**Hand-over after the visit to the plumbing wholesaler**

Their fitters want a pipe wrench with smooth jaws for plated union nuts, trap nuts and valve bonnets. It is to be squeezed shut by a hand lever. Toothed jaws ruin the plating, and fitters lose time resetting ordinary wrenches under a basin.

What it must do:
- Take hexagons of 17 to 65 mm across flats. On the largest, the jaws must reach past the middle of the flats.
- Keep the jaw faces parallel within 0.5 mm over their depth, unloaded.
- Be set to size and clamped with one hand, in seconds, whichever way up it is held.
- Let go when the hand eases, so the fitter can take the next bite.
- Press on the nut with at least 2.5 kN from a normal squeeze of 300 N.
- Stand a hard squeeze of 500 N without lasting bend. At that squeeze it should turn a 19 mm nut with 40 N m and a 36 mm nut with 70 N m.
- Have handles no more than 80 mm apart at mid-grip when at rest.
- Measure at most 300 mm long with the jaws shut, and shorter is better under a basin. Weigh at most 0.8 kg.
- Have nothing that can drop off and get lost.

It lives in damp vans and is used with wet hands. An occasional drop of oil is all the care it gets. They name no product standard.

We expect 10,000 a year. It is a trade tool at a middle price: cost matters, but fitters will pay for one that lasts.

We have our usual hand-tool shop: sawing, turning, milling, drilling, grinding, broaching, presses, welding and an assembly line. Regular suppliers cover castings, forgings, sintered parts, plastic mouldings, springs, fasteners, heat treatment, plating and painting.

**Design reasoning**

**What the nuts and the hand ask for**

A 65 mm hexagon with a corner against the bar has the middle of its flats 37.5 mm out. I make the jaws 45.5 mm deep, which reaches 8 mm past it.

To get 2.5 kN from 300 N I need a force ratio above 8, and friction takes part of whatever I choose. I take 11.5, because 10 would leave only 2.2 to 2.4 kN with dry joints. A hard squeeze of 500 N then puts 5.8 kN through the wrench, and that is the load case for the small parts. The ratio also costs hand travel: each millimetre of jaw takes about 11.5 mm of hand, and the handles may stand only 80 mm apart. So the lever can do only the last few millimetres, and something else must do the coarse setting.

**Coarse setting by rack, last gap by lever**

A screw is the obvious coarse setting. From 17 to 65 mm is 48 mm, or 16 turns at a 3 mm lead, which is too slow for one hand. Slip-joint pliers are quick, but their jaws swing. With the pivot 60 mm from the nut, closing by 3 mm tilts the jaw 0.05 rad, or 2.3 mm over its depth, against the 0.5 mm allowed.

I choose a jaw that slides on a flat bar with a ratchet rack. The thumb pushes the jaw up to the nut, and a pawl drops in ahead of a tooth. Squeezing the lever props the pawl against that tooth, so the pawl's rivet stands still as the fulcrum. The lever's pivot pin, 13 mm further from the bar, swings forward and takes the jaw with it.

**Why the pins stand 13 mm apart**

With the hand 150 mm from the pivot, 300 × 150 / 13 gives 3.5 kN before friction. From rest, 18° open, to its stop the lever moves the jaw 4.3 mm. One tooth pitch is 3.15 mm, and with the pawl's drop and the play of the pins I estimate a need of 3.8 mm. Pins 10 mm apart would give more force but only 3.3 mm of stroke, so some sizes would never clamp.

The room agrees. Between the pin's bore and the pawl's eye there is 4 mm of jaw under the recess floor and 0.2 mm of clearance.

**Rack and pawl**

The rack has 35 teeth, 1.5 mm deep. The 75° flanks face the fixed jaw and take the thrust. The 40° flanks let the pawl ride over as the jaw closes. The pawl is as thick as the bar, 7 mm, and beds on about 1 mm of flat flank: 5800 N / 7 mm² is at least 830 MPa, so both parts are hardened. With the same tip radius, a 2 mm pitch would leave only about 0.2 mm of flat.

The tooth's push passes about 3 mm to one side of the rivet, on the side that turns the pawl deeper into the rack. The hold does not depend on friction.

**Guiding the jaw**

One long sleeve would guide best but would hide the rack from the pawl. Two loops, 83 mm from end to end, leave the rack open between them. With 0.15 mm of play a side, the face can tip by 0.3 × 45.5 / 83 = 0.16 mm. The pivot pin sits 20.6 mm below the rack, close to the middle of a 36 mm nut, so the loops see little tipping load in mid-range.

**Bar and lever**

The bar is 21.5 × 7 mm. Its worst case is a nut of about 52 mm. There the hand has moved forward and gives 4.65 kN, but the nut's outer corner bears 45 mm out. At the rack's roots that is 4650 × 56.5 / 467 = 563 MPa, plus 33 MPa of tension, before the notch effect. Bar and jaw are 42CrMo4, hardened to about 45 and 43 HRC.

The lever is a round-backed channel of 2 mm C45, 17.5 mm wide, straddling bar and jaw. Behind the cheeks it carries 500 × 124 = 62 N m on a section modulus of about 220 mm³, or 280 MPa.

**Letting go, and sliding back**

One double torsion spring sits round two bosses on the jaw. It presses the pawl into the rack with about 230 N mm. Through the slope of the pawl's belly it also opens the lever with about 280 N mm, against some 155 N mm of lever weight. Easing the hand frees the nut.

Lifting the lever about 4° past rest runs the pawl's heel up a 40° ramp in the jaw. The tip then clears the rack by 2 mm and the jaw slides back. No separate release button is needed.

**How the pieces are made at 10,000 a year**

- **Bar and sliding jaw:** drop forged. Cutting the thick pads and thin ribs from plate would turn most of it into chips. Forging asks for 5° of draft, rounded edges, and 1 to 1.5 mm of stock on working faces. The rack is broached in one stroke. The loops are forged solid, milled through and broached together, so they line up. Jaw faces are ground, and both parts are zinc plated. They must be baked straight afterwards, because hydrogen from the plating can crack steel this hard.
- **Lever:** blanked, pressed into a U, drilled through both cheeks in line, hardened and powder coated.
- **Pawl:** fine blanked, with its nose broached from the finished hole.
- **Pivot pin and pawl rivet:** cold headed from 23MnB4, with hardened stems and soft tails. A shoulder takes the spinning force, so the joints stay free.
- **Spacers:** two rings cut from tube keep the pawl under the rack.
- **Bought in:** a 3 mm round-head rivet behind the rack, which keeps the jaw on the bar.

**Order of assembly**

1. Spread the spring and snap it over the jaw's bosses, with its feet in their hole.
2. Fit the pawl and spacers between the lever's cheeks, and set the pawl rivet.
3. Lower the lever over the jaw, then fit the pivot pin and spin it flush.
4. Lift the lever and slide the bar in, tail first.
5. Set the stop rivet, oil the joints and try the full range.

**Check against the brief**

- **17 to 65 mm hexagons:** met. The jaws open from 0 to 78 mm.
- **Reach past the flats' middle:** met, by 8 mm at 65 mm.
- **Parallel within 0.5 mm:** met, 0.16 mm from guide play.
- **One hand, any way up:** missed in part. With the lever on top or the head up, ratcheting can draw the lever partly shut. I estimate that at least one size in eight then reaches the lever's stop at 2.2 kN. Dry, with the lever on top, at least one in four needs the lever held up while setting. Before release the lever needs an opening spring of its own, because a stronger pawl spring would also drag harder on the rack. It must outdo the lever's weight and the pawl's drag, even dry, yet stop pushing at rest, or it could lift the pawl out; room for it has still to be found. Opening to a larger size always needs the lever held up while the jaw slides back; whether one hand can do both is to be tested.
- **Lets go when eased:** met. There is no latch, so the grip also lasts only as long as the squeeze. For the next bite the wrench draws off along the flats. It can't turn back round a 36 mm nut, whose corners need 5.6 mm more where the lever gives at most 4.3 mm; fitters must say whether that suits them under a basin.
- **2.5 kN from 300 N:** missed in part. Up to 23 mm I expect 2.8 to 3.05 kN after friction when oiled, and barely 2.5 to 2.8 kN dry, still to be measured. The lever travels back with the jaw, so above about 23 mm the hand must move forward to stay on the tail, and a dry wrench can then fall short. At 65 mm the figure is 300 × 108 / 13 = 2.5 kN before friction, and about 2.0 kN after it. The 80 mm between the handles bars a much longer lever, so the buyer must say whether that will do.
- **500 N without lasting bend:** to be tested. The two pins are the pieces to watch: in bending the pawl rivet sees about 550 MPa and the pivot pin about 660 MPa. The pivot pin's soft 4.5 mm tail also takes half the thrust, about 180 MPa in shear, and its strength as spun has still to be set against that. The bar sees about 600 MPa at a 52 mm nut. The pawl's eye has only 2 mm of wall on its thin sides, though the thrust bears away from them.
- **40 and 70 N m:** met on paper, to be tested. Oiled, 4.6 kN on the 11 mm flat of a 19 mm nut gives 51 N m, and 4.2 kN on the 20.8 mm flat of a 36 mm nut gives 87 N m. Friction on the faces adds to both.
- **Plating unspoiled:** the jaw faces are smooth, but whether a hard squeeze marks a nut at its corners is to be tested.
- **Handles 80 mm apart:** to be checked with the finger guard on. Now it is about 77 mm, which leaves only 3 mm for the guard and for play in the pins.
- **300 mm long:** met, 280 mm with the jaws shut, or 284 mm with the lever squeezed too. At 65 mm the squeezed lever reaches about 70 mm past the tail.
- **0.8 kg:** not shown yet. The model comes to about 0.76 kg, which leaves some 40 g for the guard and the lever's spring, both still to be drawn and weighed.
- **Nothing to lose:** met. Every joint is riveted or captive.
- **Damp:** to be tested. The blackened pawl has the least protection and relies on oil. The hold of wet hands on painted lever and plated tail is to be tried too.
- **Middle price:** not costed.
- **Lasting:** not shown. Wear of rack and pawl and fatigue of the spring have to be worked out, then proved by cycling.

One hazard remains. Squeezed with no nut in the jaws, the channel closes down over the tail, so fingers must stay under the tail and off its sides. Before release a guard must keep fingertips out from between channel and tail, along the whole grip. Its shape has still to be worked out: it must let the jaw slide and the channel close, and make no new place to pinch. The model lacks both this guard and the lever's own opening spring.

design.py (build123d, millimetres) builds the pieces and their assembly, and ends with product, the parts list, where each made piece names the folder of its shop programs. Its other words: bodies: what moves as one, the first standing still; joins: how the copies of a body hold; joints: a tree, each at 0 in the pose drawn; after: joints that move first; holds_by: the pair that keeps a setting, or hand, or load; flexible: thin and springy; stops: copies that meet at the end of a range; loops: pins that close a linkage; followers: pushed along until they touch; springs: their two ends; order: each copy with the way it comes from, and how far; show: about six seconds of the product at work; stands: false if it is held, hung or bolted down; set: formed after fitting; in_place: wound, tied or threaded where it sits; yearly: how many are made in a year; spec: the ratings, loads, sizes and flows of such a product; turn: leaves its place by turning.

FILE: design.py
"""The sliding jaw ratchets forward along the rack. Squeezing the lever props the pawl against a tooth and drives the jaw onto the work.
One spring pushes the pawl up into the rack and forward, which opens the lever until the pawl's heel rests on a ramp in the jaw.
Lifting the lever further runs the heel up that ramp, which tips the pawl out of the rack.
x runs from the fixed jaw's face to the tail, y from the tips of the rack to the back of the bar."""
from math import radians, sin, tan

from build123d import *


# Both forgings. An outline is a row of corners: (x, y) or (x, y, radius).
DRAFT = 5
EDGE_R, CORNER_R, STEP_R, FOOT_R = 1, 1.8, 1.2, 1.5
STOCK, SIDE_STOCK = 1.5, 1  # on milled edges, and on the sides of bar and boss
JAW_DEPTH, PAD_T = 45.5, 12.5

# Shank
NOSE_X, TAIL_X = -19.5, 260.5
BAR_H, BAR_T, CHAMFER = 21.5, 7, 0.5
TAIL_H, TAIL_R = 19, 9.3
HEAD_TOP, HEAD_BACK = 26.2, 3.5
NOSE = ((-15, HEAD_TOP, 16), (-24.1, -17.6, 69), (-5.4, -JAW_DEPTH, CORNER_R))
PAD_FRONT, PAD_BACK = -6.5, 2
RIB_T, RIB_BACK, RIB_R = 5.5, -11.5, 12
ROOT_R, COVE_R, COVE_X = 3.5, 3, 3
PITCH, TEETH, FIRST_FLANK = 3.15, 35, 52
LAND, LONG_FLANK, STEEP_FLANK, GULLET_R = 0.4, 40, 75, 0.5
GAP_H = (PITCH - LAND) / (1 / tan(radians(LONG_FLANK)) + 1 / tan(radians(STEEP_FLANK)))  # to where the flanks would meet
RACK_END = FIRST_FLANK + (TEETH - 1) * PITCH + 1
STOP_AT = (171, 12)
STOP_D, STOP_HOLE, STOP_HEAD_D, STOP_HEAD_H = 3, 3.1, 5.25, 1.8

# Sliding jaw, from its face
OPENING = 19.5
JAW_L, BODY_Y, BODY_T = 90.5, -27.8, 7
PAD_W, PAD_TOP, PAD_R = 5.8, -3.5, 4.5
THROAT_R, BACK_R = 18, 14
FRONT_LOOP, REAR_LOOP = (7.5, 29.5, 26.5), (75.5, JAW_L, 24.5)  # from, to, top
LOOP_FOOT, LOOP_T, LOOP_R = -12.5, 12, 3
GUIDE_PLAY, SLOT_R = 0.15, 0.4
RECESS_TOP, SHELF_Y, FLOOR_Y = -6.8, -9.6, -13.6
SHELF_X, RAMP_X, RAMP_END = 32.6, 37.7, 42.5  # shelf and 40 degree release ramp
RISE_L, RISE_H, RISE_R = 6, 1.8, 8
RECESS_R = 3.5  # one radius in the corners of the recess
PIVOT = (47.5, -20.6)
BOSS_D, BOSS_T, BOSS_R = 10, 13.1, 0.5  # between the cheeks; it carries the spring
SPRING_HOLE, SPRING_HOLE_AT = 3, (39.2, -21.5)

# Lever, from its pivot, x along its back
LEVER_ANGLE = 16
SHEET, LEVER_W = 2, 17.5
LEVER_FRONT, LEVER_TIP, CREST = 8, 216.5, 49
CHEEK_END, CHEEK_R = -6.7, 12.9
LEVER_EDGE = ((-4, 32, 70), (-18.9, CHEEK_END, CHEEK_R), (8.7, CHEEK_END, CHEEK_R), (25.5, 32, 9), (196, 26, 60), (LEVER_TIP, 38.5, 5))
RIVET_AT = (1.8, 13)

# Shouldered rivets: each goes in through the far cheek, and is spun tight on the near one
HOLE_PLAY, HEAD_H, LEAD_IN = 0.15, 2, 0.5
RIVET_HOLE, RIVET_TAIL, RIVET_HEAD = 7, 5, 10
DOME_D, DOME_H, DOME_RIM = 8.2, 2, 0.6
PIN_HOLE, PIN_TAIL, PIN_HEAD = 6, 4.5, 9
SINK_D = 6.5  # the pivot pin's flush end
SINK_H = (SINK_D - PIN_TAIL) / 2

# Pawl, from its rivet; its nose beds on the steep flank
PAWL_T = BAR_T  # bears on the whole width of a tooth
TIP, TIP_R, NECK_R, BLANK_R = (17.85, 9.45), 0.55, 3.5, 1.5
FACE_H, NOSE_L, NOSE_H = 2.5, 3.2, 2.9
PAWL_NOSE = ((19, -0.1, BLANK_R), (TIP[0] + FACE_H / tan(radians(STEEP_FLANK)), TIP[1] - FACE_H, NECK_R), (*TIP, TIP_R),
             (TIP[0] - NOSE_L, TIP[1] - NOSE_H, NECK_R))
EYE_WALL = 2  # least metal round the rivet
HUB_R, BELLY_R = RIVET_HOLE / 2 + EYE_WALL, 12
HEEL = ((-3.4, HUB_R, HUB_R), (-7.8, -2, BLANK_R), (-1.1, -5.8, HUB_R))  # released, the underside lies level over the jaw's floor
BELLY = ((7.7, -4.2, BELLY_R), (13.8, 1.2, BLANK_R), (15.5, -1.1, BLANK_R))  # the spring slides on its slope
SPACER_D, SPACER_WALL, SPACER_L = 10, 1.2, 2.8

# Pawl spring, a double torsion spring round the bosses
WIRE, COIL_R, COIL_PITCH, KNEE_R, FOOT_L = 1.4, 6.2, 1.45, 2.8, 1.3
COIL_AT = (0.3, -0.4)  # from the pivot: its legs draw it against the boss
UPPER_LEG, UPPER_ANGLE = 12.7, 25.7
LOWER_LEG, LOWER_ANGLE = 7, 45.7
PRELOAD = 17  # degrees; through the belly's slope it opens the lever with 280 N mm and seats the pawl with 230
COIL_TURN = 360 + LOWER_ANGLE - UPPER_ANGLE
COIL_INNER = BODY_T / 2 + 0.75
COIL_OUTER = COIL_INNER + COIL_PITCH * COIL_TURN / 360

# Travel. Let go, the lever rests 2 degrees further open than drawn, which gives the jaw a stroke of 4.3.
SQUEEZED, RELEASED = -16.9, 5.8  # the lever's back meets the rear loop; the pawl's heel lies flat on the ramp
FULL_OPENING = 78.2


def turned(point, angle):
    return Vector(point).rotate(Axis.Z, angle)


def profile(*corners):
    """The face inside an outline."""
    with BuildSketch() as sketch:
        Polygon(*(corner[:2] for corner in corners), align=None)
        for x, y, radius in (corner for corner in corners if len(corner) > 2):
            fillet(sketch.vertices().sort_by_distance((x, y))[0], radius)
    return sketch.sketch


def rim(half):
    """The upper edges of the drafted walls of half a forging."""
    walls = [face for face in half.faces() if abs(face.normal_at().Z - sin(radians(DRAFT))) < 0.01 and face.bounding_box().min.Z < 0.01]
    return [edge for face in walls for edge in face.edges() if edge.bounding_box().min.Z > 1]


def shank_forging():
    tail_y, bar_z = BAR_H - TAIL_H, BAR_T / 2 + SIDE_STOCK
    with BuildPart() as forging:
        with BuildSketch():  # head, bar and tail; the stock runs out behind the guide
            add(profile(
                *NOSE, (STOCK, -JAW_DEPTH, CORNER_R), (STOCK, -STOCK, ROOT_R), (RACK_END, -STOCK, CORNER_R), (RACK_END + 3.5, tail_y, 3),
                (TAIL_X, tail_y, TAIL_R), (TAIL_X, BAR_H - 0.2, TAIL_R), (STOP_AT[0], BAR_H + STOCK, 100),
                (HEAD_BACK, BAR_H + STOCK, EDGE_R), (HEAD_BACK, HEAD_TOP, CORNER_R)))
        extrude(amount=PAD_T / 2 + 1)
        draft(forging.faces().sort_by(Axis.Z)[1:-1], Plane.XY, DRAFT)
        with BuildSketch(Plane.XZ):  # thickness of tail, bar, pad and rib
            add(profile(
                (NOSE_X - 1, 0), (TAIL_X + 1, 0), (TAIL_X + 1, BAR_T / 2), (RACK_END + 3, BAR_T / 2, 5), (RACK_END - 1, bar_z, 5),
                (PAD_BACK + 2, bar_z, FOOT_R), (PAD_BACK, PAD_T / 2, STEP_R), (PAD_FRONT, PAD_T / 2, STEP_R), (PAD_FRONT - 1, bar_z, FOOT_R),
                (RIB_BACK, RIB_T / 2, RIB_R), (NOSE_X - 1, RIB_T / 2)))
        extrude(amount=JAW_DEPTH + 1, both=True, mode=Mode.INTERSECT)
        fillet(rim(forging.part), EDGE_R)
        mirror(about=Plane.XY)
    return forging.part


def tooth_gap():
    return profile((LAND - PITCH, 0), (0, 0), (-GAP_H / tan(radians(STEEP_FLANK)), GAP_H, GULLET_R))


def make_shank():
    with BuildPart() as shank:
        add(shank_forging())
        with BuildSketch(Plane.XZ):  # sides of the bar
            add(profile((COVE_X, BAR_T / 2, COVE_R), (TAIL_X, BAR_T / 2), (TAIL_X, PAD_T), (COVE_X, PAD_T)))
            mirror(about=Plane.XZ)
        extrude(amount=JAW_DEPTH, both=True, mode=Mode.SUBTRACT)
        with BuildSketch():  # jaw face, guide edges, rack and stop hole
            add(profile((0, 0, ROOT_R), (0, -JAW_DEPTH - 1), (TAIL_X, -JAW_DEPTH - 1), (TAIL_X, 0)))
            add(profile((HEAD_BACK, BAR_H, ROOT_R), (TAIL_X, BAR_H), (TAIL_X, HEAD_TOP), (HEAD_BACK, HEAD_TOP)))
            with Locations((FIRST_FLANK, 0)), GridLocations(PITCH, 0, TEETH, 1, align=Align.MIN):
                add(tooth_gap())
            with Locations(STOP_AT):
                Circle(STOP_HOLE / 2)
        extrude(amount=PAD_T, both=True, mode=Mode.SUBTRACT)
        with BuildSketch(Plane.YZ.offset(HEAD_BACK + ROOT_R)), GridLocations(BAR_H, BAR_T, 2, 2, align=(Align.MIN, Align.CENTER)):
            RegularPolygon(CHAMFER, 4)  # the bar's corners clear those of the guide slot
        extrude(amount=TAIL_X, mode=Mode.SUBTRACT)
    return shank.part


def loop_block(start, end, top):
    """The upper half of a guide loop as it is forged, solid."""
    lean = LOOP_T / 2 * tan(radians(DRAFT))
    with BuildPart() as block:
        with BuildSketch():
            add(profile((start, BODY_Y), (end, BODY_Y), (end, top + 1), (start, top + 1)))
        extrude(amount=LOOP_T, taper=DRAFT)
        with BuildSketch(Plane.YZ):
            add(profile(
                (LOOP_FOOT - 2, 0), (top, 0), (top - lean, LOOP_T / 2, LOOP_R), (LOOP_FOOT + 0.5, LOOP_T / 2, STEP_R),
                (LOOP_FOOT, BODY_T / 2, FOOT_R), (LOOP_FOOT - 1.8, BODY_T / 2)))
        extrude(amount=JAW_L + 1, mode=Mode.INTERSECT)
        ends = block.faces().sort_by(Axis.X)
        fillet([edge for face in (ends[0], ends[-1]) for edge in face.edges() if edge.center().Z > 0.1 and edge.center().Y > LOOP_FOOT - FOOT_R], 0.8)
    return block.part


def jaw_forging():
    rear, floor = REAR_LOOP[0] + 1, FLOOR_Y + STOCK
    boss_r, boss_z = BOSS_D / 2 + SIDE_STOCK, BOSS_T / 2 + SIDE_STOCK
    with BuildPart() as forging:
        with BuildSketch(Plane.XZ):  # thickness of body and pad
            add(profile(
                (-STOCK - 1, 0), (JAW_L + 1, 0), (JAW_L + 1, BODY_T / 2), (PAD_W + 0.7, BODY_T / 2, FOOT_R),
                (PAD_W - 0.3, PAD_T / 2, STEP_R), (-STOCK - 1, PAD_T / 2)))
        extrude(amount=JAW_DEPTH + 1, both=True)
        with BuildSketch(Plane.XZ.offset(-PIVOT[1])), Locations((PIVOT[0], 0)):  # boss
            add(profile((0, 0), (BOSS_D, 0), (BOSS_D, BODY_T / 2), (boss_r + 0.4, BODY_T / 2, FOOT_R), (boss_r, boss_z, EDGE_R), (0, boss_z)))
        revolve(axis=Axis((*PIVOT, 0), (0, 0, 1)))
        with BuildSketch():  # pad, throat, body and recess
            add(profile(
                (-STOCK, -JAW_DEPTH, CORNER_R), (PAD_W, -JAW_DEPTH, CORNER_R), (PAD_W + 2, BODY_Y, THROAT_R), (JAW_L, BODY_Y, BACK_R),
                (JAW_L, PAD_TOP, CORNER_R), (rear, PAD_TOP, CORNER_R), (rear, floor + RISE_H, CORNER_R), (rear - RISE_L - 2, floor, RISE_R),
                (PIVOT[0] + 1, floor, RECESS_R), (FRONT_LOOP[1] - STOCK, PAD_TOP, CORNER_R), (-STOCK, PAD_TOP, PAD_R)))
        extrude(amount=boss_z + 1, taper=DRAFT, mode=Mode.INTERSECT)
        fillet(rim(forging.part), EDGE_R)
        add([loop_block(*FRONT_LOOP), loop_block(*REAR_LOOP)])
        mirror(about=Plane.XY)
    return forging.part


def jaw_recess():
    """The room for the pawl: shelf, release ramp, floor, and the rise to the rear loop."""
    front, rear = FRONT_LOOP[1], REAR_LOOP[0]
    return profile(
        (front, RECESS_TOP, RECESS_R), (SHELF_X, SHELF_Y, RECESS_R), (RAMP_X, SHELF_Y, EDGE_R), (RAMP_END, FLOOR_Y, RECESS_R),
        (rear - RISE_L, FLOOR_Y, RISE_R), (rear, FLOOR_Y + RISE_H, RECESS_R), (rear, RECESS_R), (front, RECESS_R))


def make_sliding_jaw():
    bore, side, top = PIN_HOLE / 2, BODY_T / 2, BOSS_T / 2
    with BuildPart() as jaw:
        add(jaw_forging())
        split(bisect_by=Plane.YZ)  # jaw face
        with BuildSketch(Plane.XZ.shift_origin((PIVOT[0], 0, 0)).offset(-PIVOT[1])):  # bore, faces and flanks of the boss
            add(profile((0, 0), (bore, 0), (bore, top - LEAD_IN), (bore + LEAD_IN, top), (BOSS_D / 2, top), (BOSS_D / 2, side, BOSS_R),
                        (BOSS_D, side), (BOSS_D, PAD_T), (0, PAD_T)))
            mirror(about=Plane.XZ)
        revolve(axis=Axis((*PIVOT, 0), (0, 0, 1)), mode=Mode.SUBTRACT)
        with BuildSketch():
            add(jaw_recess())
            with Locations(SPRING_HOLE_AT):
                Circle(SPRING_HOLE / 2)
        extrude(amount=PAD_T, both=True, mode=Mode.SUBTRACT)
        with BuildSketch(Plane.YZ), Locations((BAR_H / 2, 0)):  # guide slot through both loops
            RectangleRounded(BAR_H + 2 * GUIDE_PLAY, BAR_T + 2 * GUIDE_PLAY, SLOT_R)
        extrude(amount=JAW_L + 1, mode=Mode.SUBTRACT)
    return jaw.part


def channel(inset):
    """The lever's round-backed section, so far inside its outer face."""
    with BuildSketch() as section:
        SlotOverall(2 * (CREST - inset), LEVER_W - 2 * inset)
    return section.sketch


def make_lever():
    with BuildPart() as lever:
        with BuildSketch(Plane.YZ):
            add(channel(0))
            add(channel(SHEET), mode=Mode.SUBTRACT)
        extrude(amount=LEVER_TIP + 1, both=True)
        with BuildSketch():
            add(profile((LEVER_FRONT + 0.5, CREST + 1), *LEVER_EDGE, (LEVER_TIP, CREST + 1)))
            with Locations(RIVET_AT):
                Circle(RIVET_TAIL / 2, mode=Mode.SUBTRACT)
        extrude(amount=LEVER_W, both=True, mode=Mode.INTERSECT)
        with Locations((0, 0, LEVER_W / 2)):
            CounterSinkHole(PIN_TAIL / 2, SINK_D / 2, counter_sink_angle=90)
        with BuildSketch():  # the far cheek takes the stems
            Circle(PIN_HOLE / 2)
            with Locations(RIVET_AT):
                Circle(RIVET_HOLE / 2)
        extrude(amount=-LEVER_W, mode=Mode.SUBTRACT)
    return lever.part


def make_pawl():
    with BuildPart() as pawl:
        with BuildSketch():
            add(profile(*HEEL, *BELLY, *PAWL_NOSE))
            Circle(RIVET_HOLE / 2, mode=Mode.SUBTRACT)
        extrude(amount=PAWL_T / 2, both=True)
    return pawl.part


def make_pawl_spacer():
    with BuildPart() as spacer:
        Cylinder(SPACER_D / 2, SPACER_L)
        Hole(SPACER_D / 2 - SPACER_WALL)
    return spacer.part


def rivet_section(hole, tail, head):
    """Head, stem and shoulder of a rivet, from its axis."""
    far, stem, shoulder = -LEVER_W / 2, (hole - HOLE_PLAY) / 2, LEVER_W / 2 - SHEET
    return (0, far - HEAD_H), (head / 2, far - HEAD_H, 0.5), (head / 2, far), (stem, far), (stem, shoulder), (tail / 2, shoulder)


def make_pawl_rivet():
    near = LEVER_W / 2
    with BuildPart() as rivet:
        with BuildSketch(Plane.XZ):
            add(profile(*rivet_section(RIVET_HOLE, RIVET_TAIL, RIVET_HEAD), (RIVET_TAIL / 2, near), (0, near)))
            with BuildLine():
                Polyline((0, near + DOME_H), (0, near), (DOME_D / 2, near), (DOME_D / 2, near + DOME_RIM))
                TangentArc((0, near + DOME_H), (DOME_D / 2, near + DOME_RIM), tangent=(1, 0))
            make_face()
        revolve(axis=Axis.Z)
    return rivet.part


def make_pivot_pin():
    near = LEVER_W / 2
    with BuildPart() as pin:
        with BuildSketch(Plane.XZ):
            add(profile(*rivet_section(PIN_HOLE, PIN_TAIL, PIN_HEAD), (PIN_TAIL / 2, near - SINK_H), (SINK_D / 2, near), (0, near)))
        revolve(axis=Axis.Z)
    return pin.part


BRIDGE = turned((UPPER_LEG, COIL_R), UPPER_ANGLE)
FOOT = turned((-LOWER_LEG, COIL_R), LOWER_ANGLE)


def make_pawl_spring():
    """One wire: a bridge under the pawl, a coil round each boss, and two feet hooked into the hole in the jaw."""
    knee = FOOT + (0, 0, COIL_INNER)
    coil = Location((0, 0, COIL_INNER), LOWER_ANGLE + 90) * Helix(COIL_PITCH, COIL_OUTER - COIL_INNER, COIL_R, lefthand=True)
    with BuildPart() as spring:
        with BuildLine() as path:
            FilletPolyline(BRIDGE, BRIDGE + (0, 0, COIL_OUTER), coil @ 1, radius=KNEE_R)
            add(coil)
            FilletPolyline(coil @ 0, knee, knee - (0, 0, KNEE_R + FOOT_L), radius=KNEE_R)
        with BuildSketch(Plane(BRIDGE)):
            Circle(WIRE / 2)
        sweep(path=path.wire())
        mirror(about=Plane.XY)
    return spring.part


def make_stop_rivet():
    """Round-head solid rivet 3 x 11, as set; it goes by its grip."""
    with BuildPart() as rivet:
        with BuildSketch(Plane.XZ):
            with BuildLine():
                Polyline((0, STOP_HEAD_H), (0, -BAR_T / 2), (STOP_D / 2, -BAR_T / 2), (STOP_D / 2, 0), (STOP_HEAD_D / 2, 0))
                TangentArc((0, STOP_HEAD_H), (STOP_HEAD_D / 2, 0), tangent=(1, 0))
            make_face()
        revolve(axis=Axis.Z)
        mirror(about=Plane.XY.offset(-BAR_T / 2))
    return rivet.part


def stroke(lever):
    """How far the jaw backs off as the lever turns, with the pawl standing still."""
    return round(turned(RIVET_AT, LEVER_ANGLE).X - turned(RIVET_AT, LEVER_ANGLE + lever).X, 2)


MID = LEVER_W / 2 + HEAD_H  # height of the middle plane
JAW_AT = Vector(OPENING, 0, MID)
LEVER_AT = JAW_AT + PIVOT
PAWL_AT = LEVER_AT + turned(RIVET_AT, LEVER_ANGLE)
SPRING_AT = LEVER_AT + COIL_AT
SHUT, OPEN = -OPENING - stroke(RELEASED), FULL_OPENING - OPENING - stroke(RELEASED)

if __name__ == "__main__":
    assembly = Compound(children=[
        Location((0, 0, MID)) * make_shank(),  # Shank-1
        Location(JAW_AT) * make_sliding_jaw(),  # Sliding jaw-1
        Location(LEVER_AT, LEVER_ANGLE) * make_lever(),  # Lever-1
        Location(PAWL_AT) * make_pawl(),  # Pawl-1
        *[Location(PAWL_AT + (0, 0, side * (PAWL_T + SPACER_L + HOLE_PLAY) / 2)) * make_pawl_spacer() for side in (-1, 1)],  # Pawl spacer
        Location(SPRING_AT) * make_pawl_spring(),  # Pawl spring-1
        Location(PAWL_AT) * make_pawl_rivet(),  # Pawl rivet-1
        Location(LEVER_AT) * make_pivot_pin(),  # Pivot pin-1
        Location((*STOP_AT, MID + BAR_T / 2)) * make_stop_rivet(),  # Stop rivet-1
    ])

product = {
    "name": "Quick-adjust lever wrench",
    "yearly": 10000,
    "pieces": {
        "Shank": {"folder": "shank", "material": "alloy steel 42CrMo4", "finish": "zinc steel"},
        "Sliding jaw": {"folder": "sliding_jaw", "material": "alloy steel 42CrMo4", "finish": "zinc steel"},
        "Lever": {"folder": "lever", "material": "steel C45", "finish": "#d41010 paint"},
        "Pawl": {"folder": "pawl", "material": "alloy steel 42CrMo4", "finish": "blackened steel"},
        "Pawl spacer": {"folder": "pawl_spacer", "material": "mild steel S235", "finish": "zinc steel"},
        "Pawl spring": {"folder": "pawl_spring", "material": "spring steel", "finish": "zinc steel", "flexible": True},
        "Pawl rivet": {"folder": "pawl_rivet", "material": "bolt steel 23MnB4", "finish": "zinc steel", "set": True},
        "Pivot pin": {"folder": "pivot_pin", "material": "bolt steel 23MnB4", "finish": "zinc steel", "set": True},
        "Stop rivet": {"bought": f"RIVET {STOP_D}x{BAR_T}"},
    },
    "bodies": {
        "shank": ["Shank-1", "Stop rivet-1"],
        "jaw": ["Sliding jaw-1", "Pawl spring-1"],
        "lever": ["Lever-1", "Pawl rivet-1", "Pivot pin-1"],
        "spacers": ["Pawl spacer-1", "Pawl spacer-2"],
        "pawl": ["Pawl-1"],
    },
    "joins": [["Pawl rivet-1", "Lever-1", "stake"], ["Pivot pin-1", "Lever-1", "stake"]],
    # The jaw's travel on the bar is listed in two parts: "slide" is where the pawl stands along the rack, and "stroke" what the lever adds to that.
    # The pawl holds against opening only, and the jaw ratchets shut without lifting the lever.
    "joints": [
        {"name": "slide", "type": "slide", "on": "shank", "moves": "spacers", "at": JAW_AT, "axis": [1, 0, 0], "range": [SHUT, OPEN],
         "after": {"lever": RELEASED}, "holds_by": ["Pawl-1", "Shank-1"]},
        {"name": "stroke", "type": "slide", "on": "spacers", "moves": "jaw", "at": JAW_AT, "axis": [1, 0, 0], "range": [stroke(SQUEEZED), stroke(RELEASED)]},
        {"name": "lever", "type": "hinge", "on": "jaw", "moves": "lever", "at": LEVER_AT, "axis": [0, 0, 1], "range": [SQUEEZED, RELEASED], "holds_by": "hand"},
        {"name": "pawl", "type": "turn-slide", "on": "spacers", "moves": "pawl", "at": PAWL_AT, "axis": [0, 1, 0], "about": [0, 0, 1],
         "range": {"slide": [-0.3, 0.2], "turn": [-10.5, 1]}},
    ],
    "loops": [{"between": ["pawl", "lever"], "at": PAWL_AT, "axis": [0, 0, 1]}],

    "stops": [
        {"joint": "slide", "at": SHUT, "between": ["Sliding jaw-1", "Shank-1"]},
        {"joint": "slide", "at": OPEN, "between": ["Sliding jaw-1", "Stop rivet-1"]},
        {"joint": "lever", "at": SQUEEZED, "between": ["Lever-1", "Sliding jaw-1"]},
        {"joint": "lever", "at": RELEASED, "between": ["Pawl-1", "Sliding jaw-1"]},
    ],
    "followers": [{"joint": "pawl.turn", "between": ["Pawl-1", "Shank-1", "Sliding jaw-1"], "toward": 1}],
    "springs": [{"copy": "Pawl spring-1", "from": ["jaw", SPRING_AT + FOOT], "to": ["pawl", SPRING_AT + BRIDGE]}],  # slides on the belly

    "order": [
        {"put": ["Sliding jaw-1"]},
        {"put": ["Pawl spring-1"], "in_place": "opened"},
        {"group": "lever", "steps": [
            {"put": ["Lever-1"]},
            {"put": ["Pawl-1"], "from": [0, -1, 0], "travel": 30},
            {"put": ["Pawl spacer-1", "Pawl spacer-2"], "from": [0, -1, 0], "travel": 30},
            {"put": ["Pawl rivet-1"], "from": [0, 0, -1], "travel": 25}]},
        {"put": ["@lever"], "from": [0, 1, 0], "travel": 60},
        {"put": ["Pivot pin-1"], "from": [0, 0, -1], "travel": 25},
        {"put": ["Shank-1"], "from": [-1, 0, 0], "travel": 250},  # with the lever lifted
        {"put": ["Stop rivet-1"], "from": [0, 0, 1], "travel": 15},
    ],
    "show": [
        {"move": {"lever": RELEASED, "slide": 0}, "seconds": 0.7},
        {"move": {"lever": RELEASED, "slide": 17 * PITCH}, "seconds": 1.2},
        {"move": {"lever": 0, "slide": 17 * PITCH}, "seconds": 0.5},
        {"move": {"lever": 0, "slide": -4 * PITCH}, "seconds": 2.2},
        {"move": {"lever": SQUEEZED, "slide": -4 * PITCH}, "seconds": 1},
        {"move": {"lever": 0, "slide": -4 * PITCH}, "seconds": 0.6},
    ],
    "stands": False,
    "spec": {
        "size": [284, None, None],  # over the lever; the shank is 280
        "grams": 755,
        "loads": [{"joint": "lever", "newtons": 500}],
        "work": [{"drive": "lever", "by": "hand", "out": "stroke", "travel": 3.5, "newtons": 2500}],  # from a squeeze of 300 N, at mid-stroke
    },
}
